**Kick-off: window cleaning robot for upright panes**

Our customer is a home appliance brand. Its buyers live in flats whose outer panes can't be reached safely by hand. It wants a mains-fed robot that clings to the glass, wets it and wipes it unattended. We plan 50,000 a year.

**Use**
- Clean a square metre in 7 minutes or less, at any heading on an upright pane.
- Carry at least 40 ml of water.
- If the mains fails, sound an alarm and stay on the glass for at least 15 minutes.
- One hand must be able to take it off the pane. Whatever wipes the glass comes off without tools for washing.
- It obeys the brand's infrared remote from either side of the pane.

**Limits**
- No larger than 330 x 165 x 105 mm, the last measured off the glass.
- No more than 1.2 kg dry.
- Wet outdoor glass; household appliance safety to IEC 60335-1.

**It must fit**
- The brand's 24 V, 5 A adapter. Rated input is 80 W. The plug is IEC 60130-10 type A, 5.5 x 2.5 mm with a 9.5 mm barrel, and has an M8 x 0.75 locking nut.
- The brand's 5 mm safety rope.

**Cost and service**
- Factory cost of 38 euros or less, without adapter, rope and remote.
- The brand's repair counters must be able to change battery, boards and drives with common hand tools, without breaking a joint.

**Means**
We have moulding, sheet metal, machining, board assembly, printing and final assembly in house. Regular suppliers cover castings, forgings, powder metal, rubber, textiles, springs, foam, motors, gears and surface treatment. New tooling is acceptable at this volume.

---

**What holds it on the pane**

I size for the heaviest case, 1.2 kg plus 50 g of water, or 12.3 N. Magnets would need a partner behind the glass and depend on its thickness, so a fan makes a vacuum. An impeller of 66 mm at 20,000 rpm has a tip speed of 69 m/s. Air density times its square is 5.7 kPa, and I plan on half of that, 2.8 kPa.

**Two round pads instead of tracks**

A tracked machine also needs two drives. Its narrow belts must pull on glass that it has just wetted, while the wiping sheet only drags. With two round pads, all the suction works on cloth. One pad grips as a pivot while its motor swings the body; the other spins and wipes; then they change roles. The price is the corners: a pad of 146 mm leaves 30 mm of the diagonal untouched.

The pads stand 149 mm apart, which leaves 3 mm between them. Side by side they cover about 290 mm, so a square metre is 3.4 m of travel. A swing of 30 degrees moves the middle by 39 mm, which makes 88 steps. Seven minutes allow 4.8 s a step, in which a pad at 70 rpm makes five turns.

Pads of 160 mm would still fit the limits. But suction grows with the square of the diameter and its lever with the diameter, so the wiping torque would rise by a third.

**Torque at a pad**

- Lifting the body about the gripping pad: 12.3 N x 74.5 mm = 0.92 N m, taking the weight at the middle.
- Wiping: the vacuum acts on at least the 95 mm opening (20 N) and at most the whole pad (47 N). With a friction of 0.5 at 57 mm radius, the upper case is 1.3 N m.

I ask 1.5 N m running and 2 N m peak. The wiping pad turns against the body's swing, so its reaction helps the lift.

**A drive that lies flat**

An upright motor on a planetary gearbox would stand about 100 mm off the glass over each pad. That is just inside the limit, but it carries 150 g of motors outward and needs several gear stages. Instead, a brushed size 385 motor lies parallel to the glass, mostly under the floor of a grip recess. A worm (36 : 1) and a spur pair (46 : 11) give 150.5 : 1 with few parts, which suits the cost aim.

At an assumed efficiency of 0.55, 1.5 N m needs 18 mN m from the motor, a fifth of its 90 mN m stall torque. The pad then turns at about 64 rpm, and at about 70 rpm under 1 N m. The controller limits the current at 2 N m.

At that peak the spur teeth carry 2 N m / 23 mm = 87 N, and the worm's thrust is 0.48 N m / 18.2 mm = 26 N. The motor's own bearings shouldn't take that thrust. The worm therefore runs in two 683 ball bearings, and a sliding acetal coupling passes torque only.

Brass runs on acetal at the worm, and sintered bronze on glass-filled nylon at the spur pair. The output shaft is 8 mm stainless steel in two flanged bushes. Case and lid are moulded in glass-filled nylon; closing them clamps bearings and motor flange, so no seat is machined. Both drives are identical, the second turned half round. A 9 degree lead is not surely self-locking, and a shorted motor brakes only while it turns. When power fails, only the grip of both pads on the glass can keep the body in place.

**Air path**

Air passes through the cloths and the spoked discs into two ports of the base. A dropped floor and a screwed cover form one chamber between them. The fan draws from its middle and blows up past its motor, then out through 20 slots in the back of each grip recess. The recesses leave a waist of 56 mm for one hand.

Each turning disc runs on a foam ring with a PET film. At 10 kPa over 7.7 cm² it presses with about 8 N. A rigid chimney leads the vacuum to a sensor on the main board, so there is no hose.

The air comes through wet cloth and passes the fan motor and the main board. An open motor would be cheaper and might run cooler, but damp could stop it, so this one has a potted winding and driver and sealed bearings. The main board is lacquered after soldering, with its headers and the sensor's port masked.

**Water at any heading**

A pump and valve would cost more than a 1.5 W ultrasonic mesh disc. A felt mat covers the tank's floor, so part of it meets the water whichever way the robot points, and a wick carries the water to the mesh. The tank has about 18 cm² by 24 mm of room. Tank and lid are ABS, because it welds well by ultrasound.

**Shell, base and pads**

At 50,000 a year, moulds pay for every housing. The ABS shell has 2 mm walls and needs slides for the two grips and the nozzle. The base, under all the electrics, is PC-ABS V0. So are the chamber cover and the strap that hold the battery: ABS would cost a little less, but could feed a fire there. Fan housing and impeller are glass-filled nylon, since they sit at the warm motor. Flat foam, felt and film parts are die cut.

Each cloth wraps a PC-ABS ring that snaps onto its disc with six tabs. The 5 mm rope runs through a 6.4 mm hole in shell and base and leaves by a groove under the end.

**Supply and leads**

Cleaning takes 1.5 A for the fan, 2 x 0.85 A for the pads and 0.1 A for the rest: 3.3 A, or 79 W. With every drive at its limit it is just under 5 A.

The socket lies downhill of the filler. A closed recess would keep spilt water behind a lip of up to 0.5 mm, so an outlet 10 mm wide opens it toward the end, level with its floor. A bead of neutral silicone under the socket's flange seals it against the shell. A rubber ring there would take some of the 3 mm of thread that is left for the plug's locking nut.

A 14.8 V, 0.5 Ah pack takes over when the mains fails. The pads stand, the alarm sounds, and the fan drops to 2 kPa, which takes 1.5 A from the pack.

No lead crosses a turning joint. Unlike circuits have unlike plugs. The supply and atomiser leads lie in 90 mm loops, so the shell can stand beside the base while they are connected. One infrared receiver is to look up through the dark badge, another down through the glass beside the pads; neither is in the model yet.

**Assembly and repair**

Gearboxes, fan and spray unit are built separately. Cover, gearboxes, fan, battery and main board go onto the base from above, then the band and the shell, which six screws hold from below. Discs, pads and the filler plug come last. Repair runs backwards. The main board lies over the battery, so a battery change means lifting the board: four more screws, accepted to keep the body short.

**Check against the brief**

- Size: met, 295 x 146 x 95 mm over the pads against 330 x 165 x 105 mm.
- Mass: not shown. An estimate of about 1.1 kg dry is less than a tenth below the 1.2 kg limit, so the parts' masses must be added up and a sample weighed.
- Water: to be tested. The tank has about 44 ml of room, but the felt and some air trapped above the lower end of the filler's neck take a little of it. The nozzle points along the pane, 46.5 mm off it; how much mist lands on the glass at each heading needs a trial.
- Rated input: to be tested. Cleaning should take 79 W, but with both pads at 1.5 N m it would be 83 W. The 5 A peak has almost no reserve. The controller must therefore cap the total draw, at 80 W in running and below 5 A at peaks.
- Plug and rope: met, with a 9.5 mm deep socket for the 9.5 mm barrel, 3 mm of M8 x 0.75 thread for its nut, and a 6.4 mm hole for the 5 mm rope. The rope's hold in a fall is to be tested.
- Hold without mains: 0.5 Ah / 1.5 A = 20 minutes when new, a little less with controller and alarm; to be tested with an aged pack. At 2 kPa the surely evacuated area gives 28 N, which asks a friction of 0.44 at the mass limit. Wet glass must prove that.
- Alarm: to be tested. A sounder is planned on the main board, but isn't drawn yet.
- Seven minutes a square metre, and any heading: missed. In the lower suction case the gripping pad holds only 20 N x 0.5 = 10 N, less than the weight of 12.3 N, and would slip while the other pad spins. So the vacuum must spread under the cloth beyond the opening.
- One-hand removal: to be tested. The grips suit one hand, but it must also reach the button, 50 mm from the middle. Washing without tools: the cloth rings only snap on, but the snaps' pull-off force by hand and their life are to be tested.
- Remote from both sides: to be tested through coated glass.
- IEC 60335-1: to be tested. The chamber cover and strap beside the battery are PC-ABS V0, like the base.
- Repair: met. Screws, nuts and plugs hold battery, boards and drives.
- Cost: not costed; a priced parts list must be held against the 38 euros before release. Brushed pad motors, no encoders or brakes, moulded gearboxes and the pumpless spray serve it; the potted fan motor and the V0 plastic add to it.

One weak spot remains. Air drawn through wet cloth passes the fan motor and reaches the main board that feeds it. If either fails, only the rope is left. Potting, sealed bearings and lacquer guard them, but both must pass a test in wet air before release, and the motor must also stay cool enough in it.

The missed grip holds up the release too. The cloth rings need channels on the cloth's side that lead the vacuum outward, and the model that follows doesn't have them yet. The weight alone needs 12.3 N / 0.5 / 2.8 kPa = 88 cm², a circle of 106 mm; what the turning load and the extra leakage add has to be worked out, and since the spinning pad's reaction grows with the suction too, a trial on wet glass has to show that a resting cloth grips clearly better than a sliding one.

design.py (build123d, millimetres) builds the pieces and their assembly, and ends with product, the parts list, where each made piece names the folder of its shop programs. Its other words: bodies: what moves as one, the first standing still; joins: how the copies of a body hold; joints: a tree, each at 0 in the pose drawn; holds_by: the pair that keeps a setting, or hand, or load; couples: gears, screws, belts and cables; cables: drawn only; order: each copy with the way it comes from, and how far; show: about six seconds of the product at work; stands: false if it is held, hung or bolted down; mounted: what a wall, door or bench holds; yearly: how many are made in a year; spec: the ratings, loads, sizes and flows of such a product; drives: what moves each axis; tools: tool points with their payload. Part 1 of 3:

FILE: design.py
"""Two-pad window cleaning robot. The glass is z = 0; end A (lights) lies at +y, end B (socket, filler) at -y."""

import math
from functools import cache

from build123d import *


# Axes
PAD_Y = 74.5  # each pad from the middle
PAD_D = 146
PAD_H = 15.5

# Body outline, as (radius, z) about the centres of the round ends
END_Y = 72.5
WALL = 2
THIN = 1.8  # wall of the inner mouldings
DRAFT = 1
BASE_Z, BAND_Z, SHELL_Z = 19.5, 29, 34
BASE_R, BAND_R, SHELL_R = 67.6, 68.2, 67.7
BASE_FOOT_R, BASE_EDGE = 66.6, 3
LIP_IN, LIP_OUT, LIP_H, LIP_PLAY = 64.9, 66.2, 2, 0.15  # stepped lips of base, band and shell
SKIRT_TOP, LEDGE, CREASE = (66.8, 43), (64.2, 44.6), (60, 57)
BEVEL_MID, BEVEL_TOP = (47.3, 76.5), (25, 99.5)
TOP_LINE = [(0, 95), (23, 93), (39, 89.3), (56, 83.5), (77, 76.7), (101, 71), (123, 67.5), (145, 65)]  # (y, z)
CROWN_R = 800
TOP_EDGE, SMALL_EDGE = 3, 0.6

# Grip recesses and exhaust slots
GRIP_HALF, GRIP_FLOOR, GRIP_ROOF = 55.5, 65.8, 89.9
GRIP_ROOF_R, GRIP_CORNER, GRIP_EDGE = 118, 4.5, 1
GRIP_BACK, GRIP_BACK_R = 28, 105
SLOTS, SLOT_PITCH, SLOT_W = 20, 5.4, 1.6

# Fittings of the top face
LIGHT_Y, LIGHT_PITCH, LIGHT_D = 88, 10.5, 4.6
LIGHTS = [(k * LIGHT_PITCH, LIGHT_Y) for k in (-1, 0, 1)]
BADGE_Y, BADGE_L, BADGE_W, BADGE_T = 71.7, 41, 19.6, 0.5
BADGE_Z, BADGE_TILT = 77.6, 16.8  # the recess's floor
BUTTON_Y, BUTTON_D = 50, 15
BUTTON_SEAT, BUTTON_PLAY, BUTTON_FLANGE_T = 78, 0.3, 1.2  # end of the button's guide, and the flange under it
BUTTON_RIB_W, BUTTON_RIB_H = 1.6, 4  # runs in a slot of the guide and keeps the slanted cap from turning
BUTTON_Z = BUTTON_SEAT - BUTTON_PLAY - BUTTON_FLANGE_T
SOCKET_Y, SOCKET_Z, SOCKET_RECESS = -103.5, 68.7, 17
SOCKET_THREAD, SOCKET_FLAT, SOCKET_NUT = 8, 7.2, 11
SOCKET_MOUTH, SOCKET_DEPTH = 7, 9.5  # takes the whole barrel of an IEC 60130-10 type A plug, 5.5 x 2.5 x 9.5
SOCKET_OUTLET_L, SOCKET_OUTLET_W = 20, 10  # opens the recess toward the end, so that water runs off
LEAD_Z, LEAD_FORK_Y, LEAD_FORK_PITCH = SOCKET_Z - 10, -90, 6.2  # the fork takes the pull off the socket's tags
STRIP_X, STRIP_Y, STRIP_L, STRIP_W = 21, -80, 73, 20
PLUG_Y, PLUG_L, PLUG_W, PLUG_T = -61.8, 33, 17.6, 1.2
TAB_Y, TAB_L, TAB_W = -44.5, 9.5, 8
FILLER_Y, FILLER_D, NECK_Z, BREATHER_D = -56, 10, 76, 0.5
TETHER_Y, TETHER_D, TETHER_Z = -71, 5.2, 74

# Rope eye on the centre line of end B
ROPE_Y, ROPE_D = -131, 6.4
ROPE_WAY_Z = BASE_Z + 3  # roof of the groove that leads the rope out over the pad
SCOOP_Y, SCOOP_W, SCOOP_Z, SCOOP_EDGE = -133, 12, 39, 0.4

# Nozzle; "out" is measured from the centre of end B along the nozzle's axis
NOZZLE_TURN, NOZZLE_Z = -45, 46.5
NOZZLE_PROUD, NOZZLE_D, NOZZLE_FLARE = 0.2, 21.5, 14  # its face stands this far out of the skirt's line
FUNNEL_THROAT, FUNNEL_ANGLE = 5, 47  # wide enough for a slide that draws along x
FUNNEL_EDGE = 1
FUNNEL_OUT = 64.4  # inside of the nozzle's wall

# Spray head
ATOMISER_D, ATOMISER_T = 13.8, 0.8
SEAT_D, SEAT_BORE, SEAT_L, SEAT_SQUEEZE = 15.6, 11, 4, 0.4  # squeezed so much at each face
SEAT_LAND, SEAT_STEP = 1.3, 0.7
HOLDER_D, HOLDER_END, HOLDER_T, HOLDER_MOUTH = 17.8, FUNNEL_OUT - 0.3, 1.2, 8
SEAT_OUT = HOLDER_END - HOLDER_T + SEAT_SQUEEZE - SEAT_L
SPOUT_D, SPOUT_ROOT, SPOUT_BAR, SPOUT_END = SEAT_D - 0.4, 51.2, 2.6, SEAT_OUT + SEAT_SQUEEZE
HOLDER_OUT, HOLDER_SCREWS = 55.2, [(s * 12.2, 0) for s in (1, -1)]
ATOMISER_OUT = SEAT_OUT + (SEAT_L - ATOMISER_T) / 2
WICK_D, WICK_L, WICK_SQUEEZE = 7, 30, 0.5

# Tank
TANK_OUTLINE = [(10.4, -41), (10.4, -118), (26.5, -118), (41, -103.5), (41, -63), (31.5, -41)]
TANK_Z, TANK_SEAM = 47.5, 60
TANK_GAP = WALL + 0.4  # the lid's shoulder under the top face
TANK_LUGS = [(5, -60), (46, -80)]
WELD_FLANGE, WELD_FLANGE_T = 1.4, 2.2  # the horn bears on the lid's flange, the nest under the tank's
WELD_TONGUE, WELD_TONGUE_H, WELD_PLAY, WELD_RIDGE = 0.9, 1, 0.05, 0.3
TANK_LID_Z = TANK_SEAM + WELD_RIDGE  # the lid is drawn on the energy director, before that melts and the flanges meet
SUMP_START, SUMP_END = ATOMISER_OUT - WICK_L + WICK_SQUEEZE - THIN - 0.1, SPOUT_ROOT - 1.2
SUMP_W, SUMP_Z = 16.4, 38.2
MAT_T, MAT_PEGS, MAT_HOLE = 2, [(22, -50), (34, -90), (18, -107)], 3.2

# Underside
WAIST_SCREW_X = 53.5
SHELL_SCREWS = [(s * WAIST_SCREW_X, 0) for s in (1, -1)] + [(s * 19, t * 125) for s in (1, -1) for t in (1, -1)]
WELL_D, TOWER_Z = 7.5, 40
DRAIN_D, DRAINS = 2.5, [(s * 44, t * 115) for s in (1, -1) for t in (1, -1)]  # behind the pads
CHAMBER_Z, CHAMBER_R, CHAMBER_HALF, CHAMBER_BLEND = 17, 46, 40, 1
WINDOW_X, WINDOW_L, WINDOW_W, WINDOW_T = 58.4, 43.5, 9.6, 1
WINDOWS = [(-16, 3.8), (-8.2, 4), (8.4, 6)]  # (y, diameter)

# Suction chamber
CHAMBER_TOP, COVER_Z, COVER_TOP = 24.6, 26, 28
GASKET_W, GASKET_T = 3.2, 2
COVER_SCREWS = [(s * x, t * y) for x, y in ((38, 112), (46, 26)) for s in (1, -1) for t in (1, -1)]
PORT_R, SEAL_IN, SEAL_OUT, SEAL_T, SEAL_SQUEEZE, FACING_T = 35, 36.8, 40, 3, 0.6, 0.25
TAP_AT, TAP_D, TAP_BORE = (-12, 108), 8, 4.4  # chimney that leads the vacuum up to the pressure sensor
TAP_SEAL_D, TAP_SEAL_T, TAP_SQUEEZE = 9.2, 3, 0.9

# Pads
CLOTH_T, HEM_W, HEM_Z = 4, 5, 7.5
RING_OPENING, COLLAR_IN, COLLAR_OUT, COLLAR_TOP = 47.5, 50.2, 52, 16.3
SNAPS, NOTCH_W, NOTCH_Z, NOTCH_EDGE, SNAP_W = 6, 21, 11.6, 0.6, 5
SNAP_T, SNAP_SLIT, SNAP_GRIP, SNAP_HOLD = 1.4, 1.2, 0.7, 60  # the barb reaches SNAP_GRIP over the disc, on a face SNAP_HOLD degrees off the axis
STUDS, STUD_R, STUD_D, STUD_H = 36, 60, 1.4, 0.9
DISC_Z, DISC_TOP, DISC_R, DISC_OPENING = CLOTH_T + WALL, 14, 50, 34
SPOKES, SPOKE_T = 12, 1.5
HUB_D, HUB_Z = 13, 9.8

# Pad drive, about its output axis: worm 36 : 1, spur 46 : 11
GEAR_M, GEAR_TEETH, PINION_TEETH, PINION_SHIFT = 1, 46, 11, 0.35
WORM_M, WORM_PITCH_D, WHEEL_TEETH = 1, 6.3, 36
BACKLASH = 0.15
LEAD_ANGLE = math.degrees(math.asin(WORM_M / WORM_PITCH_D))
WORM_LEAD = math.pi * WORM_M / math.cos(math.radians(LEAD_ANGLE))
WHEEL_PITCH_D = WHEEL_TEETH * WORM_M / math.cos(math.radians(LEAD_ANGLE))
LAY_ANGLE = 38
LAY_X, LAY_Y = (GEAR_M * (GEAR_TEETH + PINION_TEETH) / 2 * f(math.radians(LAY_ANGLE)) for f in (math.cos, math.sin))
WORM_X = LAY_X + (WHEEL_PITCH_D + WORM_PITCH_D) / 2
BEARING_BORE, BEARING_D, BEARING_W, BEARING_SPAN = 3, 7, 3, 21  # two ball bearings 683, so far apart inside
BEARING_PRESS, BEARING_SHOULDER, WORM_PLAY = 0.04, 5.8, 0.1
THREAD_L, WORM_NECK_D, JOURNAL_D, TANG_T = 12, 3.7, BEARING_BORE - 0.02, 2  # turned journals, set in their bearings with retaining compound
MESH = 26.5  # from the motor's face, like the next four lines
BEARINGS = [MESH - BEARING_SPAN / 2 - BEARING_W, MESH + BEARING_SPAN / 2]
WORM_START, TANG_END, WORM_END = 7.5, 11.3, BEARINGS[1] + BEARING_W + 0.3
COUPLING_START, COUPLING_STEP, COUPLING_END = 2.5, 7.2, 11
FLANGE_T, FLANGE_ROOM = 3.6, 6.3
COUPLING_D, COUPLING_PLAY = 5, 0.12
BUSH_PRESS = 0.08
MOTOR_Y = LAY_Y - MESH
FLANGE_W, FLANGE_H, TONGUE_W, TONGUE_T, FLANGE_PRESS = 22, 13, 26, 1.5, 0.04
CASE_Z, CASE_SPLIT = 28.8, 44
CASE_FLOOR, LID_TOP = CASE_Z + THIN, CASE_SPLIT + FLANGE_H / 2 + THIN
GEAR_ROOM, WHEEL_ROOM, WORM_ROOM = 24.4, 19.9, 5
SPIGOT_D, SPIGOT_Z = 15.6, 24.4
CASE_GASKET_D, CASE_GASKET_T, CASE_GASKET_SEAT = 28, 3, 26.8
GEAR_Z, GEAR_W = 33.7, 7
PINION_Z, PINION_L, WHEEL_W = 33.5, 11, 5
PIN_D, PIN_L, PIN_Z, PIN_PLAY = 5, 20, 30.2, 0.15
SHAFT_D, SHAFT_TOP_D, SHAFT_FLATS = 7.96, 5.96, 6
SHAFT_COLLAR, SHAFT_COLLAR_T = 11, 0.8  # leaves the shaft 0.4 of end play
SHAFT_Z, SHAFT_FLATS_END, SHAFT_SHOULDER, SHAFT_TOP = HUB_Z + WALL + 0.1, 21, 41.4, 48
SHAFT_THREAD_L = 10
LID_SCREWS = [(-3, 29.2), (-3, -29.2), (41, 36.5), (54.4, 5.2), (26, -13.7)]
CASE_SCREWS = [(-21.5, -21.5), (19, -24), (28.5, 42.3)]
CASE_EAR_Z = CASE_SPLIT - WALL

# Brushed motor, size 385
MOTOR_D, MOTOR_L, MOTOR_CAP, MOTOR_TABS = 27.7, 37.8, 5.5, 5
MOTOR_SHAFT_D, MOTOR_SHAFT_FLAT, MOTOR_SHAFT_L = 2.3, 2, 7
MOTOR_BOSS_D, MOTOR_BOSS_H, MOTOR_SCREW_X, MOTOR_TAB_X = 10, 2, 8, 9

# Fan
FAN_R, BOWL_Z, FAN_SPLIT, DECK_Z = 40, 30, 38, 49
INLET_D, INLET_SEAL_D, INLET_SEAL_T = 23, 44, 3
FAN_SCREWS = [(s * 19, t * 41) for s in (1, -1) for t in (1, -1)]
IMPELLER_R, EYE_R, BLADES, VANES = 33, 14, 9, 7
BACKPLATE_Z, IMPELLER_T, IMPELLER_HUB_Z, IMPELLER_SEAT = 44.2, 1.4, 41.5, 47
SHROUD_LINE = [(EYE_R + 2, 36), (IMPELLER_R, 39.5)]  # the face that the blades are welded to
BLADE_T, SHROUD_T = 1.4, 1.6
SHEAR_STEP, SHEAR_SINK, SHEAR_TIGHT = 0.3, 0.4, 0.3  # the weld's shear joint: a step locates each blade, over a groove so deep and so much narrower than the blade
EYE_Z = 32.6
CLIP_X, CLIP_GAP = 25, 8
FAN_MOTOR_D, FAN_MOTOR_L, FAN_MOTOR_BOSS, FAN_MOTOR_PCD, FAN_SHAFT_D, FAN_SHAFT_FLAT = 36, 26, 13, 25, 4, 3.5
FAN_MOTOR_SCREWS = [(FAN_MOTOR_PCD / 2 * math.cos(a), FAN_MOTOR_PCD / 2 * math.sin(a)) for a in (k * math.tau / 3 for k in range(3))]

# Battery
BATTERY_AT, BATTERY_SIZE, BATTERY_Z, BATTERY_PAD_T = (-43.5, 61), (30, 42, 21.5), 29.5, 2
STRAP_SCREWS = [(BATTERY_AT[0], BATTERY_AT[1] + s * 26.5) for s in (1, -1)]
STRAP_Z = BATTERY_Z + BATTERY_SIZE[2]

# Boards
BOARD_T, BOARD_HOLE = 1.6, 2.4
MAIN_Z, KEY_Z, UNDER_Z = 56, 65, 27.5
MAIN_OUTLINE = [(-33, 41.5), (33, 41.5), (33, 112), (22, 120), (-22, 120), (-42, 106), (-51, 90), (-51, 60), (-33, 60)]
MAIN_SCREWS = [(-33, 101), (10, 114), (-12, 46), (9.5, 46)]
KEY_OUTLINE = [(-17, 44), (17, 44), (17, 92), (-17, 92)]
KEY_SCREWS = [(-13, BUTTON_Y), (13, BUTTON_Y), (13, 78)]
UNDER_OUTLINE = [(43.5, -21.5), (63.5, -21.5), (63.5, 21.5), (43.5, 21.5)]
UNDER_SCREWS = [(48, -16.5), (48, 16.5)]
XH, PH = (2.5, 6.1, 7, 9.2), (2, 4.8, 5, 6.25)  # JST side-entry headers: pitch, height, depth, and mouth to pins
HEADERS = {"supply": (-28, 41.5, XH, 4), "fan": (-6, 41.5, XH, 5), "atomiser": (18, 41.5, XH, 2), "motor A": (26.5, 41.5, PH, 2),
           "motor B": (-47, 60, PH, 2), "battery": (-39.3, 60, XH, 3)}  # x of pin 1, y of the mouth, series, ways; no two kinds of circuit share a plug
KEY_HEADER, KEY_SOCKET, UNDER_HEADER, UNDER_SOCKET = (-13.6, 61), (25, 68), (57.5, 18), (29.6, 82)  # JST SH, at both ends of each ribbon
SWITCH_H, SWITCH_TRAVEL = 5, 0.25
SENSOR_W, SENSOR_H, SENSOR_PORT_D, SENSOR_PORT_L = 7, 3, 3, 6
TAP_TOP = MAIN_Z - SENSOR_H - TAP_SEAL_T + TAP_SQUEEZE
GUIDE_Z = 70  # top of the light guide's bar

# Tapping screws: thread, length, head, head height, pilot hole, clearance hole
LARGE, SMALL = (2.9, 9.5, 5.5, 2.4, 2.3, 3.3), (2.2, 6.5, 4.2, 1.8, 1.7, 2.6)
LARGE_PILOT, LARGE_CLEAR, LARGE_BOSS = *LARGE[4:], 6
SMALL_PILOT, SMALL_CLEAR, SMALL_BOSS = *SMALL[4:], 4.6

STANDING = (Align.CENTER, Align.CENTER, Align.MIN)
PADS = [(0, PAD_Y), (0, -PAD_Y)]
DRIVE_A, DRIVE_B = Location((0, PAD_Y, 0)), Location((0, -PAD_Y, 0), (0, 0, 180))
MOTOR_PLANE = Plane((WORM_X, MOTOR_Y, CASE_SPLIT), x_dir=(1, 0, 0), z_dir=(0, 1, 0))
NOZZLE_FRAME = Location((0, -END_Y, 0), (0, 0, NOZZLE_TURN))  # x runs out through the nozzle
BADGE_PLANE = Plane(Location((0, BADGE_Y, BADGE_Z), (-BADGE_TILT, 0, 0)))
CASE_POSTS = [(s * x, s * (PAD_Y + y)) for s in (1, -1) for x, y in CASE_SCREWS]


# Features that many pieces share

def tapered(outline, z_wide, z_narrow, angle=DRAFT):
    """A drafted extrusion of an outline, which has its drawn size at z_wide."""
    solid = Solid.extrude_taper(outline.face(), Vector(0, 0, abs(z_narrow - z_wide)), angle)
    return (solid if z_narrow > z_wide else solid.mirror(Plane.XY)).moved(Pos(Z=z_wide))


def slab(outline, z0, z1):
    """A straight extrusion of an outline between two heights."""
    return Compound([Solid.extrude(face, (0, 0, z1 - z0)).moved(Pos(Z=z0)) for face in outline.faces()])


def posts(spots, d, z_root, z_tip, angle=0.7):
    """Drafted bosses, or cores, that have the diameter d at their tips."""
    high = abs(z_tip - z_root)
    root = d / 2 + high * math.tan(math.radians(angle))
    return [Solid.make_cone(root, d / 2, high, Plane((x, y, z_root), z_dir=(0, 0, z_tip - z_root))) for x, y in spots]


def pins(spots, d, z0, z1):
    """Plain cylinders, for holes."""
    return [Solid.make_cylinder(d / 2, abs(z1 - z0), Plane((x, y, min(z0, z1)))) for x, y in spots]


def seats(spots, d, z_mouth, z_floor):
    """Plain holes with a lead-in."""
    return pins(spots, d, z_mouth, z_floor) + posts(spots, d - 0.2, z_mouth, z_mouth + math.copysign(0.4, z_floor - z_mouth), 45)


def pilots(spots, d, z_mouth, z_floor):
    """Drafted holes for tapping screws, with a lead-in; they have the diameter d 3 below the mouth."""
    floor = d - 2 * (abs(z_floor - z_mouth) - 3) * math.tan(math.radians(0.55))
    return posts(spots, floor, z_mouth, z_floor, 0.55) + posts(spots, d - 0.2, z_mouth, z_mouth + math.copysign(0.4, z_floor - z_mouth), 45)


def turned(*profile):
    """A solid of revolution about z from (radius, z) corners."""
    return Solid.revolve(Face(Wire.make_polygon([(r, 0, z) for r, z in profile])), 360, Axis.Z)


def tube(r0, r1, z0, z1):
    return turned((r0, z0), (r1, z0), (r1, z1), (r0, z1))


def oblong(length, width, at=(0, 0), angle=0):
    with BuildSketch() as outline:
        with Locations(at):
            SlotOverall(length, width, rotation=angle)
    return outline.sketch


def rounded(corners, radius, grow=0):
    with BuildSketch() as outline:
        Polygon(*corners, align=None)
        fillet(outline.vertices(), radius)
        if grow:
            offset(amount=grow)
    return outline.sketch


def oblong_box(length, width, at, radius, grow=0):
    x, y = at
    return rounded([(x + s * length / 2, y + t * width / 2) for s, t in ((-1, -1), (1, -1), (1, 1), (-1, 1))], radius, grow)


def ear(spot, root, width):
    """Outline of a lug that runs from root to its screw at spot."""
    way = Vector(spot) - Vector(root)
    return oblong(way.length + width, width, tuple(Vector(root) + way / 2)[:2], math.degrees(math.atan2(way.Y, way.X)))


def double_flat(d, across):
    with BuildSketch() as outline:
        Circle(d / 2)
        Rectangle(d + 1, across, mode=Mode.INTERSECT)
    return outline.sketch


def flats_lead_in(mouth, way):
    """The chamfer at the mouth of a hub that sits on the output shaft's flats; way is 1 if the hole lies above its mouth."""
    return tapered(double_flat(SHAFT_D + 0.9, SHAFT_FLATS + 0.9), mouth, mouth + 0.5 * way, 45)


def single_flat(d, across):
    with BuildSketch() as outline:
        Circle(d / 2)
        with Locations((across - d, 0)):
            Rectangle(d, d + 1, mode=Mode.INTERSECT)
    return outline.sketch


def round_ended(half_section):
    """Carries a section, drawn in (radius, z) from the centre line, round the body's outline."""
    with BuildPart() as body:
        face = Plane.XZ.offset(-END_Y) * half_section.face()
        revolve(face, Axis((0, END_Y, 0), (0, 0, 1)), 180)
        extrude(face, 2 * END_Y, dir=(0, -1, 0))
        add(body.part.rotate(Axis.Z, 180))
    return body.part


def rim(*corners):
    return round_ended(Face(Wire.make_polygon(corners)))


def plate(r, z0, z1):
    return rim((0, z0), (r, z0), (r, z1), (0, z1))


# Shell and its fittings

@cache
def below_top(depth=0):
    """All that lies under the crowned top face, lowered by depth."""
    line, end = [(-y, z) for y, z in TOP_LINE[:0:-1]] + TOP_LINE, TOP_LINE[-1][0]
    with BuildPart() as body:
        for x in (-75, 0, 75):
            with BuildSketch(Plane.YZ.offset(x)):
                with BuildLine():
                    crest = Spline(*[(y, z - depth - x * x / (2 * CROWN_R)) for y, z in line])
                    Polyline(crest @ 1, (end, 0), (-end, 0), crest @ 0)
                make_face()
        loft()
    return body.part


@cache
def skin(depth=0):
    """The shell's outer body; with a depth, the body that lies so far inside it and is open below."""
    corners = [Vector(p) for p in ((SHELL_R, SHELL_Z), SKIRT_TOP, LEDGE, CREASE, BEVEL_MID, BEVEL_TOP)]
    inward = [(b - a).normalized().rotate(Axis.Z, 90) for a, b in zip(corners, corners[1:])]
    foot, skirt, ledge, *bevel = [p + (m + n) * depth / (1 + m.dot(n)) for p, m, n in zip(corners, inward[:1] + inward, inward + inward[-1:])]
    with BuildSketch() as section:
        with BuildLine():
            Polyline(bevel[-1], (0, bevel[-1].Y), (0, foot.Y), foot, skirt, ledge, bevel[0])
            Spline(*bevel)
        make_face()
        if not depth:
            fillet([v for v in section.vertices() if SKIRT_TOP[1] - 0.1 < v.Y < LEDGE[1] + 0.1], 1.5)
    with BuildPart() as body:
        add(round_ended(section.sketch))
        add(below_top(1.04 * depth), mode=Mode.INTERSECT)
        if not depth:
            fillet(body.faces().sort_by(Axis.Z)[-1].edges(), TOP_EDGE)
    return body.part


def grip_outline(grow=0):
    """A grip recess seen from the side, in (y, z)."""
    with BuildSketch() as outline:
        with Locations((0, GRIP_ROOF - GRIP_ROOF_R)):
            Circle(GRIP_ROOF_R + grow)
        with Locations((0, GRIP_FLOOR - grow)):
            Rectangle(2 * (GRIP_HALF + grow), 40, align=(Align.CENTER, Align.MIN), mode=Mode.INTERSECT)
        fillet(outline.vertices(), GRIP_CORNER + grow)
    return outline.sketch


def grip_back(depth=0):
    """All that lies outside the curved back wall of the right-hand recess, moved inward by depth."""
    return posts([(GRIP_BACK + GRIP_BACK_R, 0)], 2 * (GRIP_BACK_R + depth), SHELL_Z + 66, GRIP_FLOOR - 6, DRAFT)[0]


def grip_recess(grow=0, depth=0, reach=70):
    """The right-hand recess, drafted for its slide."""
    spread = (reach - GRIP_BACK) * math.tan(math.radians(0.7))
    return (Plane.YZ * tapered(grip_outline(grow + spread), reach, GRIP_BACK - 6, 0.7)) & grip_back(depth)


def vents():
    """The exhaust slots in the back wall of the right-hand recess."""
    with BuildSketch() as slots:
        with GridLocations(SLOT_PITCH, 0, SLOTS, 1):
            Rectangle(SLOT_W, 2 * GRIP_ROOF + 2)
        add(grip_outline(-0.8), mode=Mode.INTERSECT)
    return Plane.YZ * slab(slots.sketch, GRIP_BACK - 6, GRIP_BACK + 18)


def scoop(grow=0):
    """The rope eye's channel, open toward the end."""
    with BuildPart() as body:
        add(tapered(oblong(40 + 2 * grow, SCOOP_W + 2 * grow, (0, SCOOP_Y + SCOOP_W / 2 - 20), 90), 72, SCOOP_Z - grow, 0.7))
        fillet(body.faces().sort_by(Axis.Z)[0].edges(), 1.5 + grow)
    return body.part


def on_nozzle(solid):
    """Lays a solid that is built along z on the nozzle's axis."""
    return (Plane((0, 0, NOZZLE_Z), x_dir=(0, 1, 0), z_dir=(1, 0, 0)) * solid).moved(NOZZLE_FRAME)


def nozzle_boss(depth=0):
    """A round boss whose face carries on the lean of the skirt."""
    lean = (SHELL_R - SKIRT_TOP[0]) / (SKIRT_TOP[1] - SHELL_Z)
    foot = SHELL_R + NOZZLE_PROUD - depth
    with BuildPart() as boss:
        add(on_nozzle(posts([(0, 0)], NOZZLE_D - 2 * depth - 1, SHELL_R - 20, SHELL_R + 1, NOZZLE_FLARE)[0]))
        add(turned((0, SHELL_Z), (foot, SHELL_Z), (foot - 30 * lean, SHELL_Z + 30), (0, SHELL_Z + 30)).moved(Pos(0, -END_Y)), mode=Mode.INTERSECT)
        if not depth:
            fillet(boss.faces().sort_by_distance((NOZZLE_FRAME * Pos(100, 0, NOZZLE_Z)).position)[0].edges(), 1.2)
        split(bisect_by=Plane.XY.offset(SHELL_Z + LIP_H + 0.5))
    return boss.part


def funnel():
    return on_nozzle(posts([(0, 0)], FUNNEL_THROAT - 0.4, FUNNEL_OUT + 3.4, FUNNEL_OUT - 0.2, FUNNEL_ANGLE)[0])


def nozzle_room():
    """The pocket for the atomiser, open below."""
    half = HOLDER_D / 2 + 0.2
    with BuildPart() as room:
        with BuildSketch(Plane.YZ.offset(FUNNEL_OUT - 18)):
            with BuildLine():
                arch = CenterArc((0, NOZZLE_Z), half, 1, 178)
                Polyline(arch @ 1, (-half - 0.3, SHELL_Z - 1), (half + 0.3, SHELL_Z - 1), arch @ 0)
            make_face()
        extrude(amount=20)
        split(bisect_by=Plane((FUNNEL_OUT, 0, NOZZLE_Z), z_dir=(1, 0, math.tan(math.radians(0.6)))), keep=Keep.BOTTOM)
    return room.part.moved(NOZZLE_FRAME)


def strip_outline(grow=0):
    return oblong(STRIP_L + 2 * grow, STRIP_W + 2 * grow, (STRIP_X, STRIP_Y), 90)


def button_rib(grow=0, reach=1.4):
    """Outline of the rib on the button's high side, or of its slot."""
    return oblong_box(BUTTON_RIB_W + 2 * grow, reach + 1, (0, BUTTON_Y - BUTTON_D / 2 - (reach - 1) / 2), 0.4)


def make_shell():
    top, socket, button = TOP_LINE[0][1] + 2, [(0, SOCKET_Y)], [(0, BUTTON_Y)]
    with BuildPart() as grip_wall:
        add(tapered(oblong_box(60, 2 * (GRIP_HALF + WALL + 1), (GRIP_BACK + 22, 0), 2), top, GRIP_FLOOR - WALL - 0.3))
        add(grip_back(WALL), mode=Mode.INTERSECT)
    with BuildPart() as room:
        add(skin(WALL))
        add([grip_wall.part, grip_wall.part.mirror(Plane.YZ), scoop(WALL)], mode=Mode.SUBTRACT)
        add(posts(socket, SOCKET_RECESS + 2.6, top - 20, SOCKET_Z - WALL), mode=Mode.SUBTRACT)
        add(nozzle_room())
    with BuildPart() as inside:  # bosses and guides
        add(posts(SHELL_SCREWS, LARGE_BOSS, top - 20, TOWER_Z))
        for x, y in SHELL_SCREWS:
            centre = Vector(0, math.copysign(END_Y, y) if y else 0)
            add(tapered(ear((x, y), centre + (Vector(x, y) - centre).normalized() * SHELL_R, 2), top - 20, TOWER_Z + 2, 0.6))
        add(posts(TANK_LUGS, LARGE_BOSS, top, TANK_SEAM))
        add(posts([(s * LEAD_FORK_PITCH / 2, LEAD_FORK_Y) for s in (1, -1)], 2.6, top - 15, LEAD_Z - 2))
        add(posts(KEY_SCREWS, SMALL_BOSS, top, KEY_Z + BOARD_T))
        add(posts(button, BUTTON_D + 3.4, top, BUTTON_SEAT))
        add(posts(LIGHTS, LIGHT_D + 2.8, top - 15, GUIDE_Z))
        add(skin(WALL / 2), mode=Mode.INTERSECT)
    with BuildPart() as shell:
        add(skin())
        add([grip_recess(), grip_recess().mirror(Plane.YZ)], mode=Mode.SUBTRACT)
        fillet(shell.edges(Select.NEW), GRIP_EDGE)
        # nozzle, rope eye and the socket's recess, each with its blend
        add(nozzle_boss())
        fillet([edge for edge in shell.edges(Select.NEW) if edge.center().Z > LEDGE[1] + 0.5], SMALL_EDGE)
        add(funnel(), mode=Mode.SUBTRACT)
        fillet(shell.edges(Select.NEW), FUNNEL_EDGE)
        add(scoop(), mode=Mode.SUBTRACT)
        fillet(shell.edges(Select.NEW), SCOOP_EDGE)
        add(posts(socket, SOCKET_RECESS - 1, top - 20, SOCKET_Z, 10), mode=Mode.SUBTRACT)
        fillet(shell.edges(Select.NEW), SMALL_EDGE)
        add(tapered(oblong(SOCKET_OUTLET_L, SOCKET_OUTLET_W, (0, SOCKET_Y - SOCKET_OUTLET_L / 2), 90), top - 20, SOCKET_Z), mode=Mode.SUBTRACT)
        add(room.part, mode=Mode.SUBTRACT)
        add(plate(LIP_OUT + LIP_PLAY, SHELL_Z - 1, SHELL_Z + LIP_H + LIP_PLAY), mode=Mode.SUBTRACT)
        add([vents(), vents().mirror(Plane.YZ)], mode=Mode.SUBTRACT)
        add(inside.part - grip_recess(1) - grip_recess(1).mirror(Plane.YZ))
        # openings for rope, socket, filler strip, button, badge with the receiver's window, lights
        add(pins([(0, ROPE_Y)], ROPE_D, SHELL_Z, SCOOP_Z + 4), mode=Mode.SUBTRACT)
        add(slab(single_flat(SOCKET_THREAD + 0.2, SOCKET_FLAT + 0.2).moved(Pos(0, SOCKET_Y)), SOCKET_Z - 3, SOCKET_Z + 1), mode=Mode.SUBTRACT)
        add(slab(strip_outline(), TANK_SEAM + 4, top), mode=Mode.SUBTRACT)
        add(posts(button, BUTTON_D + 0.4, BUTTON_SEAT - 1, top - 7, 0.6), mode=Mode.SUBTRACT)
        add(tapered(button_rib(0.15, 3), BUTTON_SEAT - 1, BUTTON_SEAT + BUTTON_RIB_H + 0.5, 0.6), mode=Mode.SUBTRACT)
        add(BADGE_PLANE * tapered(oblong(BADGE_L + 2.4, BADGE_W + 2.4), 3, 0, 20), mode=Mode.SUBTRACT)
        add(pins([(0, BADGE_Y)], 7, GUIDE_Z, top), mode=Mode.SUBTRACT)
        add(posts(LIGHTS, LIGHT_D + 0.1, GUIDE_Z - 1, GUIDE_Z + 6, 0.6), mode=Mode.SUBTRACT)
        # pilot holes, cored as far as the wall allows
        add(pilots(SHELL_SCREWS, LARGE_PILOT, TOWER_Z, CREASE[1] + 1), mode=Mode.SUBTRACT)
        for spot, floor in zip(TANK_LUGS, (79, 71)):
            add(pilots([spot], LARGE_PILOT, TANK_SEAM, floor), mode=Mode.SUBTRACT)
        for spot, floor in zip(KEY_SCREWS, (82, 82, 73)):
            add(pilots([spot], SMALL_PILOT, KEY_Z + BOARD_T, floor), mode=Mode.SUBTRACT)
    return shell.part


def make_band():
    inner, recess = LIP_IN - 0.5, LIP_OUT + LIP_PLAY
    with BuildPart() as band:
        add(rim((recess, BAND_Z), (BAND_R, BAND_Z), (BAND_R - 0.1, SHELL_Z - 0.4), (BAND_R - 0.5, SHELL_Z), (LIP_OUT, SHELL_Z),
                (LIP_OUT - 0.05, SHELL_Z + LIP_H), (inner, SHELL_Z + LIP_H), (inner + 0.1, BAND_Z + LIP_H + LIP_PLAY), (recess - 0.05, BAND_Z + LIP_H + LIP_PLAY)))
    return band.part


def make_badge():
    """Dark film that passes infrared to the receiver under it."""
    with BuildPart() as badge:
        add(slab(oblong(BADGE_L, BADGE_W), 0, BADGE_T))
    return badge.part


def make_button():
    spot, stem_end = [(0, BUTTON_Y)], KEY_Z + BOARD_T + SWITCH_H
    with BuildPart() as symbol:
        add(tube(3.7, 4.7, BUTTON_SEAT, 100).moved(Pos(0, BUTTON_Y)))
        add(slab(oblong_box(3.6, 4, (0, BUTTON_Y + 4), 0.5), BUTTON_SEAT, 100), mode=Mode.SUBTRACT)
        add(slab(oblong(4.5, 1, (0, BUTTON_Y + 3.4), 90), BUTTON_SEAT, 100))
        add(below_top(0.3), mode=Mode.SUBTRACT)
    with BuildPart() as button:
        add(posts(spot, BUTTON_D, BUTTON_Z + 0.8, 90, 0.6))
        add(below_top(), mode=Mode.INTERSECT)
        fillet(button.faces().sort_by(Axis.Z)[-1].edges(), 0.4)
        add(pins(spot, BUTTON_D + 3, BUTTON_Z, BUTTON_Z + BUTTON_FLANGE_T))  # flange under the guide
        add(tapered(button_rib(), BUTTON_Z + 0.8, BUTTON_SEAT + BUTTON_RIB_H, 0.6))
        add(posts(spot, BUTTON_D - 3, BUTTON_Z - 0.7, 90)[0] & below_top(1.7), mode=Mode.SUBTRACT)
        for turn in (0, 90):  # ribbed stem on the switch
            add(tapered(oblong(8, 1.3, spot[0], turn), 88, stem_end, 0.55) & below_top(1.1))
        add(symbol.part, mode=Mode.SUBTRACT)
    return button.part


def make_light_guide():
    board = KEY_Z + BOARD_T
    with BuildPart() as guide:
        add(posts(LIGHTS, LIGHT_D - 0.2, GUIDE_Z - 1, GUIDE_Z + 6, 0.6))
        add(below_top(-0.3), mode=Mode.INTERSECT)
        fillet([edge for face in guide.faces().sort_by(Axis.Z)[-3:] for edge in face.edges()], 0.6)
        add(slab(oblong(2 * LIGHT_PITCH + 8, 6.6, (0, LIGHT_Y)), GUIDE_Z - 1.6, GUIDE_Z))  # bar and feet
        add(posts([(s * LIGHT_PITCH / 2, LIGHT_Y) for s in (1, -1)], 2.4, GUIDE_Z - 1, board, 2))
    return guide.part


def make_socket():
    """Threaded barrel socket for a 5.5 x 2.5 plug with a locking nut. It goes in from inside; its flange bears on z = 0."""
    with BuildPart() as socket:
        add(slab(single_flat(SOCKET_THREAD, SOCKET_FLAT), 0, SOCKET_MOUTH))
        chamfer(socket.faces().sort_by(Axis.Z)[-1].edges(), 0.25)
        add(pins([(0, 0)], 10.5, -5, 0))
        add(pins([(0, 0)], 6.2, -3, SOCKET_MOUTH), mode=Mode.SUBTRACT)
        add(pins([(0, 0)], 8, -3, -1), mode=Mode.SUBTRACT)
        add(pins([(0, 0)], 2.45, -3, 6))
        with Locations((-2.5, 0, -6.75), (2.5, 0, -6.75)):
            Box(0.4, 2.2, 3.5)
    return socket.part


def make_socket_liner():
    floor = SOCKET_MOUTH - SOCKET_DEPTH
    with BuildPart() as liner:
        add(turned((1.225, -3), (4, -3), (4, -1), (3.1, -1), (3.1, 6.8), (2.8, 6.8), (2.8, floor), (1.225, floor)))
    return liner.part


def hexagon_nut(across, thread, high):
    with BuildPart() as nut:
        with BuildSketch():
            RegularPolygon(across / 2, 6, major_radius=False)
        extrude(amount=high)
        add(turned((0, 0), (across / 2 - 0.1, 0), (across * 0.6, 0.5), (across * 0.6, high - 0.5), (across / 2 - 0.1, high), (0, high)), mode=Mode.INTERSECT)
        add(pins([(0, 0)], thread, 0, high), mode=Mode.SUBTRACT)
    return nut.part


def make_socket_nut():
    return hexagon_nut(SOCKET_NUT, SOCKET_THREAD, 2)


# Spray: tank, plug and ultrasonic nozzle

def tank_outline(grow=0):
    return rounded(TANK_OUTLINE, 6, grow)


def sump_outline(grow=0):
    """The trough that the wick lies in, along the nozzle's axis."""
    return oblong_box(SUMP_END - SUMP_START, SUMP_W, ((SUMP_START + SUMP_END) / 2, 0), 2.4, grow)


def weld_band(width):
    """A band that runs round the middle of the tank's seam."""
    middle = (WELD_FLANGE - THIN) / 2
    return tank_outline(middle + width / 2) - tank_outline(middle - width / 2)


def spout():
    """The tank's wide outlet, and a bar with two bosses for the holder; built along the nozzle's axis."""
    with BuildPart() as outlet:
        add(posts([(0, 0)], SPOUT_D, SPOUT_ROOT - SPOUT_BAR, SPOUT_END, 0.6))
        add(slab(oblong_box(2 * HOLDER_SCREWS[0][0] + SMALL_BOSS + 1, 7, (0, 0), 0.6), SPOUT_ROOT - SPOUT_BAR, SPOUT_ROOT))
        add(posts(HOLDER_SCREWS, SMALL_BOSS, SPOUT_ROOT - 1, HOLDER_OUT))
    return outlet.part


def spout_bore():
    """The way of the water, with three ribs that centre the wick."""
    with BuildSketch() as section:
        Circle(SEAT_BORE / 2)
        with PolarLocations(WICK_D / 2 + 1.5, 3, start_angle=-90):
            RectangleRounded(3, 1.2, 0.4, mode=Mode.SUBTRACT)
    return tapered(section.sketch, SPOUT_END, SUMP_END - THIN - 1.5, 0.55)


def make_tank():
    """Its tongue carries an energy director for the ultrasonic weld, whose melt fills the play in the lid's groove.."""
    top, middle = TANK_SEAM + WELD_TONGUE_H, (WELD_FLANGE - THIN) / 2
    with BuildPart() as tank:
        add(tapered(tank_outline(), TANK_SEAM, TANK_Z))
        fillet(tank.faces().sort_by(Axis.Z)[0].edges(), 2.4)
        add(slab(tank_outline(WELD_FLANGE), TANK_SEAM - WALL, TANK_SEAM))
        add(tapered(sump_outline(), TANK_Z + THIN + 0.6, SUMP_Z).moved(NOZZLE_FRAME))
        for x, y in TANK_LUGS:
            add(slab(ear((x, y), (STRIP_X, y), 8), TANK_SEAM - WALL, TANK_SEAM))
        add(on_nozzle(spout()))
        room = tapered(tank_outline(-THIN), TANK_SEAM, TANK_Z + THIN)
        add(room.fillet(0.8, room.faces().sort_by(Axis.Z)[0].edges()), mode=Mode.SUBTRACT)
        add(tapered(sump_outline(-THIN), TANK_Z + THIN + 1, SUMP_Z + THIN).moved(NOZZLE_FRAME), mode=Mode.SUBTRACT)
        add(posts(MAT_PEGS, MAT_HOLE + 0.2, TANK_Z + 1, TANK_Z + THIN + MAT_T + 1.5))
        add([on_nozzle(hole) for hole in [spout_bore(), *pilots(HOLDER_SCREWS, SMALL_PILOT, HOLDER_OUT, HOLDER_OUT - 5.4)]], mode=Mode.SUBTRACT)
        add(pins(TANK_LUGS, LARGE_CLEAR, TANK_SEAM - WALL, TANK_SEAM), mode=Mode.SUBTRACT)
        add(slab(weld_band(WELD_TONGUE), TANK_SEAM, top))
        with BuildSketch(Plane.XZ.offset(-STRIP_Y)):
            with Locations((TANK_OUTLINE[0][0] - middle, top)):
                Polygon((-WELD_RIDGE, 0), (WELD_RIDGE, 0), (0, WELD_RIDGE), align=None)
        sweep(path=tank_outline(middle).moved(Pos(Z=top)).wire())
    return tank.part


def make_wick_mat():
    """Covers the tank's floor, so that it dips into the water at any heading on the pane, and lies on the wick."""
    with BuildPart() as mat:
        add(slab(tank_outline(-THIN - 1), 0, MAT_T))
        add(pins(MAT_PEGS, MAT_HOLE, 0, MAT_T), mode=Mode.SUBTRACT)
    return mat.part


def make_wick():
    """Draws the water to the mesh, and presses on it."""
    with BuildPart() as wick:
        Cylinder(WICK_D / 2, WICK_L, align=STANDING)
    return wick.part


def plug_outline(grow=0):
    return oblong(PLUG_L + 2 * grow, PLUG_W + 2 * grow, (STRIP_X, PLUG_Y), 90)


def tank_lid_body(depth=0):
    """The lid's outer body, or with a depth its room: a shoulder under the shell and the strip that shows."""
    top = TOP_LINE[0][1]
    with BuildPart() as body:
        add(tapered(tank_outline(-depth), TANK_LID_Z, top, 0.6) & below_top(TANK_GAP + depth))
        strip = tapered(strip_outline(-0.1 - depth), TANK_SEAM + 2, top, 0.5) & below_top(depth)
        add(strip - tapered(plug_outline(THIN), top, TANK_SEAM + 6, 0.6).cut(below_top(depth + PLUG_T - 0.3)) if depth else strip)
    return body.part


def make_tank_lid():
    filler, tether = [(STRIP_X, FILLER_Y)], [(STRIP_X, TETHER_Y)]
    with BuildPart() as lid:
        add(tank_lid_body())
        add(slab(tank_outline(WELD_FLANGE), TANK_LID_Z, TANK_LID_Z + WELD_FLANGE_T))
        add(tank_lid_body(THIN), mode=Mode.SUBTRACT)
        add(slab(weld_band(WELD_TONGUE + 2 * WELD_PLAY), TANK_LID_Z, TANK_LID_Z + WELD_TONGUE_H), mode=Mode.SUBTRACT)
        add(posts(filler, FILLER_D + 2.8, 88, NECK_Z)[0] & below_top(1.6))  # neck
        add(posts(tether, TETHER_D + 2.8, 84, TETHER_Z)[0] & below_top(1.6))
        add(slab(plug_outline(0.1), TANK_SEAM + 6, 95) - below_top(PLUG_T - 0.3), mode=Mode.SUBTRACT)
        add(posts(filler, FILLER_D, 90, NECK_Z - 1, 0.6), mode=Mode.SUBTRACT)
        add(posts(tether, TETHER_D, 90, TETHER_Z - 1, 0.6), mode=Mode.SUBTRACT)
        add(posts(tether, TETHER_D, TETHER_Z + 5, TETHER_Z + 1.2, 14), mode=Mode.SUBTRACT)  # lead-in for the stud
    return lid.part


def plug_blank():
    """The plug as it is moulded, before its breather is pricked."""
    with BuildPart() as plug:
        add(slab(plug_outline(), TANK_SEAM + 6, 95))
        add(below_top(-0.3), mode=Mode.INTERSECT)
        add(below_top(PLUG_T - 0.3), mode=Mode.SUBTRACT)
        add((slab(oblong(TAB_L + 4, TAB_W, (STRIP_X, TAB_Y - 2), 90), 80, 95) & below_top(-1.7)).cut(below_top(-0.15), Solid.make_box(20, 20, 40, Plane((STRIP_X - 10, TAB_Y - TAB_L / 2 - 18, 70)))))
        # stopper and tether stud: both are hollow and stubby, and have a bead under the neck
        for y, d, z, tight, wall in ((FILLER_Y, FILLER_D, NECK_Z, 0.3, 1.8), (TETHER_Y, TETHER_D, TETHER_Z, 0.15, 1.15)):
            r, bead = d / 2 + tight, d / 2 + tight + 0.3
            add(turned((0, z - 2), (r - 0.4, z - 2), (bead, z - 0.7), (bead, z - 0.4), (r, z), (r, 90), (0, 90)).moved(Pos(STRIP_X, y)) & below_top(0.3))
            add(pins([(STRIP_X, y)], 2 * (r - wall), z - 2, 90)[0] & below_top(1.1), mode=Mode.SUBTRACT)
    return plug.part


def make_plug():
    with BuildPart() as plug:
        add(plug_blank())
        add(pins([(STRIP_X, FILLER_Y)], BREATHER_D, NECK_Z, 95), mode=Mode.SUBTRACT)  # lets air follow the water, and is too fine to drip
    return plug.part


def make_atomiser():
    """Piezo ring on a perforated stainless plate."""
    with BuildPart() as atomiser:
        add(turned((0, 0), (ATOMISER_D / 2, 0), (ATOMISER_D / 2, ATOMISER_T), (2.5, ATOMISER_T), (2.5, 0.1), (0, 0.1)))
    return atomiser.part


def make_atomiser_seat():
    """It seals on a narrow land at each face."""
    lip, bore, land = (SEAT_L - ATOMISER_T) / 2, SEAT_BORE / 2, SEAT_BORE / 2 + SEAT_LAND
    half = [(bore, 0), (land, 0), (land + 0.3, SEAT_STEP), (SEAT_D / 2, SEAT_STEP)]
    with BuildPart() as seat:
        add(turned(*half, *[(r, SEAT_L - z) for r, z in half[::-1]]))
        add(pins([(0, 0)], ATOMISER_D, lip, lip + ATOMISER_T), mode=Mode.SUBTRACT)
        add(slab(oblong_box(2.4, 2, (0, -ATOMISER_D / 2 - 0.8), 0.4), lip + 0.1, SEAT_L - SEAT_STEP), mode=Mode.SUBTRACT)  # way out for the leads
    return seat.part


def make_holder():
    """A cap that clamps the seat on the tank's spout."""
    floor = HOLDER_END - HOLDER_T
    with BuildPart() as holder:
        add(posts([(0, 0)], HOLDER_D - 0.2, HOLDER_OUT, HOLDER_END, 0.6))
        chamfer(holder.faces().sort_by(Axis.Z)[-1].edges(), 0.5)
        add(slab(ear(*HOLDER_SCREWS, SMALL_BOSS + 0.6), HOLDER_OUT, HOLDER_OUT + THIN))
        add(posts([(0, 0)], SEAT_D, HOLDER_OUT, floor, 0.6), mode=Mode.SUBTRACT)
        add(pins([(0, 0)], HOLDER_MOUTH, floor, HOLDER_END) + pins(HOLDER_SCREWS, SMALL_CLEAR, HOLDER_OUT, HOLDER_OUT + THIN), mode=Mode.SUBTRACT)
        add(tapered(oblong(6, 2.6, (0, -HOLDER_D / 2), 90), HOLDER_OUT, floor - SEAT_STEP / 2, 0.6), mode=Mode.SUBTRACT)  # slot for the leads
    return holder.part


# Base and suction chamber

@cache
def chamber_outline(grow=0):
    """The dropped floor that joins the two ports."""
    with BuildSketch() as outline:
        with Locations(*PADS):
            Circle(CHAMBER_R + grow)
        Rectangle(2 * (CHAMBER_HALF + grow), 2 * PAD_Y)
        fillet([v for v in outline.vertices() if abs(v.Y) < PAD_Y - 1], 10 - grow)
    return outline.sketch


def window_outline(grow=0):
    return oblong_box(WINDOW_W, WINDOW_L, (WINDOW_X, 0), 1.2, grow)


def rope_way(grow, length):
    """Outline of the groove from the rope's tube toward the end."""
    return oblong_box(ROPE_D + 2 * grow, length, (0, ROPE_Y - length / 2), 0.5)

def make_base():
    floor, inner, rope = BASE_Z + WALL, LIP_IN, [(0, ROPE_Y)]
    with BuildSketch() as section:
        Polygon((0, BASE_Z), (BASE_FOOT_R, BASE_Z), (BASE_R, BAND_Z), (LIP_OUT, BAND_Z), (LIP_OUT - 0.05, BAND_Z + LIP_H), (inner + 0.1, BAND_Z + LIP_H), (BASE_FOOT_R - WALL, floor), (0, floor), align=None)
        fillet([v for v in section.vertices() if v.X and v.Y == BASE_Z], BASE_EDGE)
        fillet([v for v in section.vertices() if v.X and abs(v.Y - floor) < 0.01], 1)
    with BuildPart() as base:
        add(round_ended(section.sketch))
        add(tapered(chamber_outline(), floor - 1, CHAMBER_Z))
        fillet(base.edges(Select.NEW), CHAMBER_BLEND)
        fillet(base.faces().sort_by(Axis.Z)[0].edges(), 0.9)
        add(tapered(chamber_outline(), floor - 1, CHAMBER_TOP))
        add(tapered(chamber_outline(-WALL + 0.1), CHAMBER_TOP, CHAMBER_Z + WALL), mode=Mode.SUBTRACT)
        with Locations(*PADS):  # ports, each with a groove for its disc's seal
            add([tube(PORT_R, SEAL_IN - 0.2, CHAMBER_Z - 2, CHAMBER_Z + 1), tube(SEAL_OUT + 0.2, SEAL_OUT + 1.6, CHAMBER_Z - 2, CHAMBER_Z + 1),
                 tube(SEAL_IN - 1, SEAL_OUT + 1, DISC_TOP + FACING_T + SEAL_T - SEAL_SQUEEZE, CHAMBER_Z + 1)])
        add(posts(PADS, 2 * PORT_R + 0.1, CHAMBER_Z + WALL + 1, CHAMBER_Z - 3), mode=Mode.SUBTRACT)
        # screw towers, and the rope's tube and groove
        add(posts(SHELL_SCREWS, WELL_D + 2.6, floor - 1, TOWER_Z))
        add(posts(rope, ROPE_D + 3.2, floor - 1, SCOOP_Z - WALL - 0.1))
        add(tapered(rope_way(WALL, 7), floor - 0.5, ROPE_WAY_Z + WALL))
        add(tapered(rope_way(0, 12), BASE_Z - 1, ROPE_WAY_Z, 4), mode=Mode.SUBTRACT)
        add(posts(SHELL_SCREWS, WELL_D - 0.4, BASE_Z - 1, TOWER_Z - WALL, 0.6), mode=Mode.SUBTRACT)
        fillet([edge for edge in base.edges(Select.NEW) if abs(edge.center().Z - BASE_Z) < 0.01], 0.4)
        add(pins(SHELL_SCREWS, LARGE_CLEAR, TOWER_Z - WALL, TOWER_Z) + pins(DRAINS, DRAIN_D, BASE_Z, floor), mode=Mode.SUBTRACT)
        add(posts(rope, ROPE_D, BASE_Z - 1, SCOOP_Z, 0.6), mode=Mode.SUBTRACT)
        # bosses for the cover and the underside board
        add(posts(COVER_SCREWS, SMALL_BOSS, floor - 1, COVER_Z))
        add(pilots(COVER_SCREWS, SMALL_PILOT, COVER_Z, floor - 0.7), mode=Mode.SUBTRACT)
        add(posts(UNDER_SCREWS, SMALL_BOSS, floor - 1, UNDER_Z))
        add(pilots(UNDER_SCREWS, SMALL_PILOT, UNDER_Z, floor - 0.6), mode=Mode.SUBTRACT)
        # recess and windows of the underside strip
        add(slab(window_outline(0.1), BASE_Z - 1, BASE_Z + WINDOW_T), mode=Mode.SUBTRACT)
        for y, d in WINDOWS:
            add(pins([(WINDOW_X, y)], d + 0.2, BASE_Z, floor), mode=Mode.SUBTRACT)
    return base.part


def make_window_strip():
    # moulded, since a steel-rule die can't cut the narrow webs beside its windows
    with BuildPart() as strip:
        add(slab(window_outline(), 0, WINDOW_T))
        add(pins([(WAIST_SCREW_X, 0)], WELL_D + 0.2, 0, WINDOW_T), mode=Mode.SUBTRACT)
        for y, d in WINDOWS:
            add(pins([(WINDOW_X, y)], d + 0.1, 0, WINDOW_T), mode=Mode.SUBTRACT)
    return strip.part


def make_window_lens():
    """Three frosted pins on a bar that bends round the screw tower."""
    with BuildPart() as lens:
        with BuildSketch(Plane.XY.offset(WALL)):
            add(oblong_box(8.4, 33, (WINDOW_X + 0.3, -3), 2))
            with Locations((WAIST_SCREW_X, 0)):
                Circle(WELL_D / 2 + 2, mode=Mode.SUBTRACT)
        extrude(amount=1.2)
        for y, d in WINDOWS:
            add(pins([(WINDOW_X, y)], d, 0, WALL))
    return lens.part


def make_chamber_gasket():
    """Self-adhesive."""
    with BuildPart() as gasket:
        add(slab(chamber_outline(GASKET_W / 2 - 1) - chamber_outline(-GASKET_W / 2 - 1), 0, GASKET_T))
    return gasket.part


def battery_outline(grow=0):
    return oblong_box(*BATTERY_SIZE[:2], BATTERY_AT, 2, grow)


def make_cover():
    """Closes the chamber and carries fan, gearboxes, battery and main board.."""
    groove_out, groove_in, lip = GASKET_W / 2 - 0.8, -GASKET_W / 2 - 1.2, 1.2
    tall = [(MAIN_SCREWS, MAIN_Z), (STRAP_SCREWS, STRAP_Z)]
    with BuildSketch() as outline:
        add(chamber_outline(groove_out + lip))
        add(battery_outline(2.3))
        for x, y in COVER_SCREWS + STRAP_SCREWS:
            add(ear((x, y), (0.8 * x, y - 0.2 * (abs(y) > 100) * math.copysign(abs(y) - PAD_Y, y)), 7.4))
        for x, y in CASE_POSTS[2::3]:
            add(ear((x, y), (0, math.copysign(PAD_Y, y)), LARGE_BOSS + 2))
    with BuildPart() as cover:
        add(slab(outline.sketch, COVER_Z, COVER_TOP))
        for a, b in ((groove_out + lip, groove_out), (groove_in, groove_in - lip)):
            add(slab(chamber_outline(a) - chamber_outline(b), COVER_Z - 2.8, COVER_Z))
        chamfer(cover.edges().group_by(Axis.Z)[0], 0.35)
        add(slab(battery_outline(1.9) - battery_outline(0.5), COVER_TOP, COVER_TOP + 2.9))
        add(posts(CASE_POSTS, LARGE_BOSS, COVER_TOP - 1, CASE_EAR_Z))
        add(posts(FAN_SCREWS, LARGE_BOSS, COVER_TOP - 1, FAN_SPLIT - THIN))
        for spots, top in tall:
            add(posts(spots, SMALL_BOSS + 0.4, COVER_TOP - 1, top))
            add(posts(spots, 2.2, COVER_Z - 3, top - 7.4, 0.7), mode=Mode.SUBTRACT)
            add(pilots(spots, SMALL_PILOT, top, top - 6), mode=Mode.SUBTRACT)
        add(posts([TAP_AT], TAP_D, COVER_TOP - 1, TAP_TOP))
        add(posts([TAP_AT], TAP_BORE, COVER_Z, TAP_TOP), mode=Mode.SUBTRACT)
        add(pilots(CASE_POSTS, LARGE_PILOT, CASE_EAR_Z, COVER_TOP), mode=Mode.SUBTRACT)
        add(pilots(FAN_SCREWS, LARGE_PILOT, FAN_SPLIT - THIN, COVER_TOP), mode=Mode.SUBTRACT)
        add(posts(PADS, CASE_GASKET_D + 3, COVER_Z, CASE_GASKET_SEAT - WALL, 30))
        add(pins(PADS, CASE_GASKET_D + 1, CASE_GASKET_SEAT, COVER_TOP), mode=Mode.SUBTRACT)
        add(pins(COVER_SCREWS, SMALL_CLEAR, COVER_Z, COVER_TOP), mode=Mode.SUBTRACT)
        add(pins(PADS, SPIGOT_D + 0.4, SPIGOT_Z, COVER_TOP) + pins([(0, 0)], INLET_D + 2 * THIN + 0.4, COVER_Z, COVER_TOP), mode=Mode.SUBTRACT)
    return cover.part


def flat_ring(bore, outside, thick):
    with BuildPart() as ring:
        add(tube(bore / 2, outside / 2, 0, thick))
    return ring.part


def make_case_gasket():
    return flat_ring(SPIGOT_D + 0.2, CASE_GASKET_D, CASE_GASKET_T)


def make_inlet_seal():
    return flat_ring(INLET_D + 2 * THIN + 2, INLET_SEAL_D, INLET_SEAL_T)


def make_disc_seal():
    """Soft polyurethane foam, 10 kPa at this squeeze: it presses with 8 N and drags under 0.1 N m.."""
    return flat_ring(2 * SEAL_IN, 2 * SEAL_OUT, SEAL_T)


def make_seal_facing():
    """Slippery film on the seal's running face."""
    return flat_ring(2 * SEAL_IN, 2 * SEAL_OUT, FACING_T)


def make_battery():
    """Four wrapped cells with their protection board."""
    with BuildPart() as pack:
        Box(*BATTERY_SIZE, align=STANDING)
        fillet(pack.edges().filter_by(Axis.Y), 2.5)
    return pack.part


def make_battery_pad():
    with BuildPart() as pad:
        add(slab(battery_outline(-1), 0, BATTERY_PAD_T))
    return pad.part


def make_strap():
    with BuildPart() as strap:
        add(slab(ear(*STRAP_SCREWS, 10), 0, THIN))
        add(pins(STRAP_SCREWS, SMALL_CLEAR, 0, THIN), mode=Mode.SUBTRACT)
    return strap.part


# Pads, about their own axis

def cloth_section(depth):
    """The cloth's outer face, or the face that lies depth inside it: flat, round the edge, and down to the hem."""
    edge = PAD_H / 2
    centre = Vector(PAD_D / 2 - edge, edge)
    hem = Vector(COLLAR_OUT + 0.2, HEM_Z + CLOTH_T)
    slope = math.degrees(math.asin(edge / (centre - hem).length) - math.atan2(hem.Y - centre.Y, centre.X - hem.X))
    with BuildSketch() as section:
        with BuildLine():
            arc = CenterArc(centre, edge - depth, -90, 180 + slope)
            end = (hem.X, hem.Y - depth / math.cos(math.radians(slope)))
            Polyline(arc @ 1, end, (0, end[1]), (0, depth), arc @ 0)
        make_face()
    return section.sketch


def make_cloth():
    with BuildPart() as cloth:
        with BuildSketch(Plane.XZ):
            add(cloth_section(0))
            add(cloth_section(CLOTH_T), mode=Mode.SUBTRACT)
            with Locations((0, CLOTH_T + 1)):
                Rectangle(COLLAR_OUT + 0.2, PAD_H, align=(Align.MIN, Align.MIN), mode=Mode.SUBTRACT)
        revolve()
    return cloth.part


def make_hem():
    """The elastic that is sewn on the cloth's edge."""
    with BuildPart() as hem:
        with BuildSketch(Plane.XZ):
            add(cloth_section(-0.8))
            add(cloth_section(0), mode=Mode.SUBTRACT)
            with Locations((COLLAR_OUT + 0.2, PAD_H / 2)):
                Rectangle(HEM_W, PAD_H, align=(Align.MIN, Align.MIN), mode=Mode.INTERSECT)
        revolve()
    return hem.part


def ring_gaps():
    """The notch on +x, less its tab: a room for each of the disc's lugs, and a slit that lets the tab spring."""
    start, flange, top = SNAP_W / 2, CLOTH_T + WALL, COLLAR_TOP + 0.1
    with BuildPart() as gaps:
        for side in (1, -1):
            notch = oblong_box(8, NOTCH_W / 2 - start, (COLLAR_IN, side * (NOTCH_W / 2 + start) / 2), 0.2)
            add(tapered(notch, top, NOTCH_Z, 0.8))
            add(tapered(offset(notch, NOTCH_EDGE, mode=Mode.PRIVATE), top, top - NOTCH_EDGE - 0.1, 45))
            add(tapered(oblong_box(8, SNAP_SLIT + 0.3, (COLLAR_IN, side * (start + SNAP_SLIT / 2 + 0.15)), 0.2), top, flange, 0.8))
        add(tapered(oblong_box(3, SNAP_W + 1, (COLLAR_IN + SNAP_T + 1.35, 0), 0.2), top, flange, 0.8))
    return gaps.part
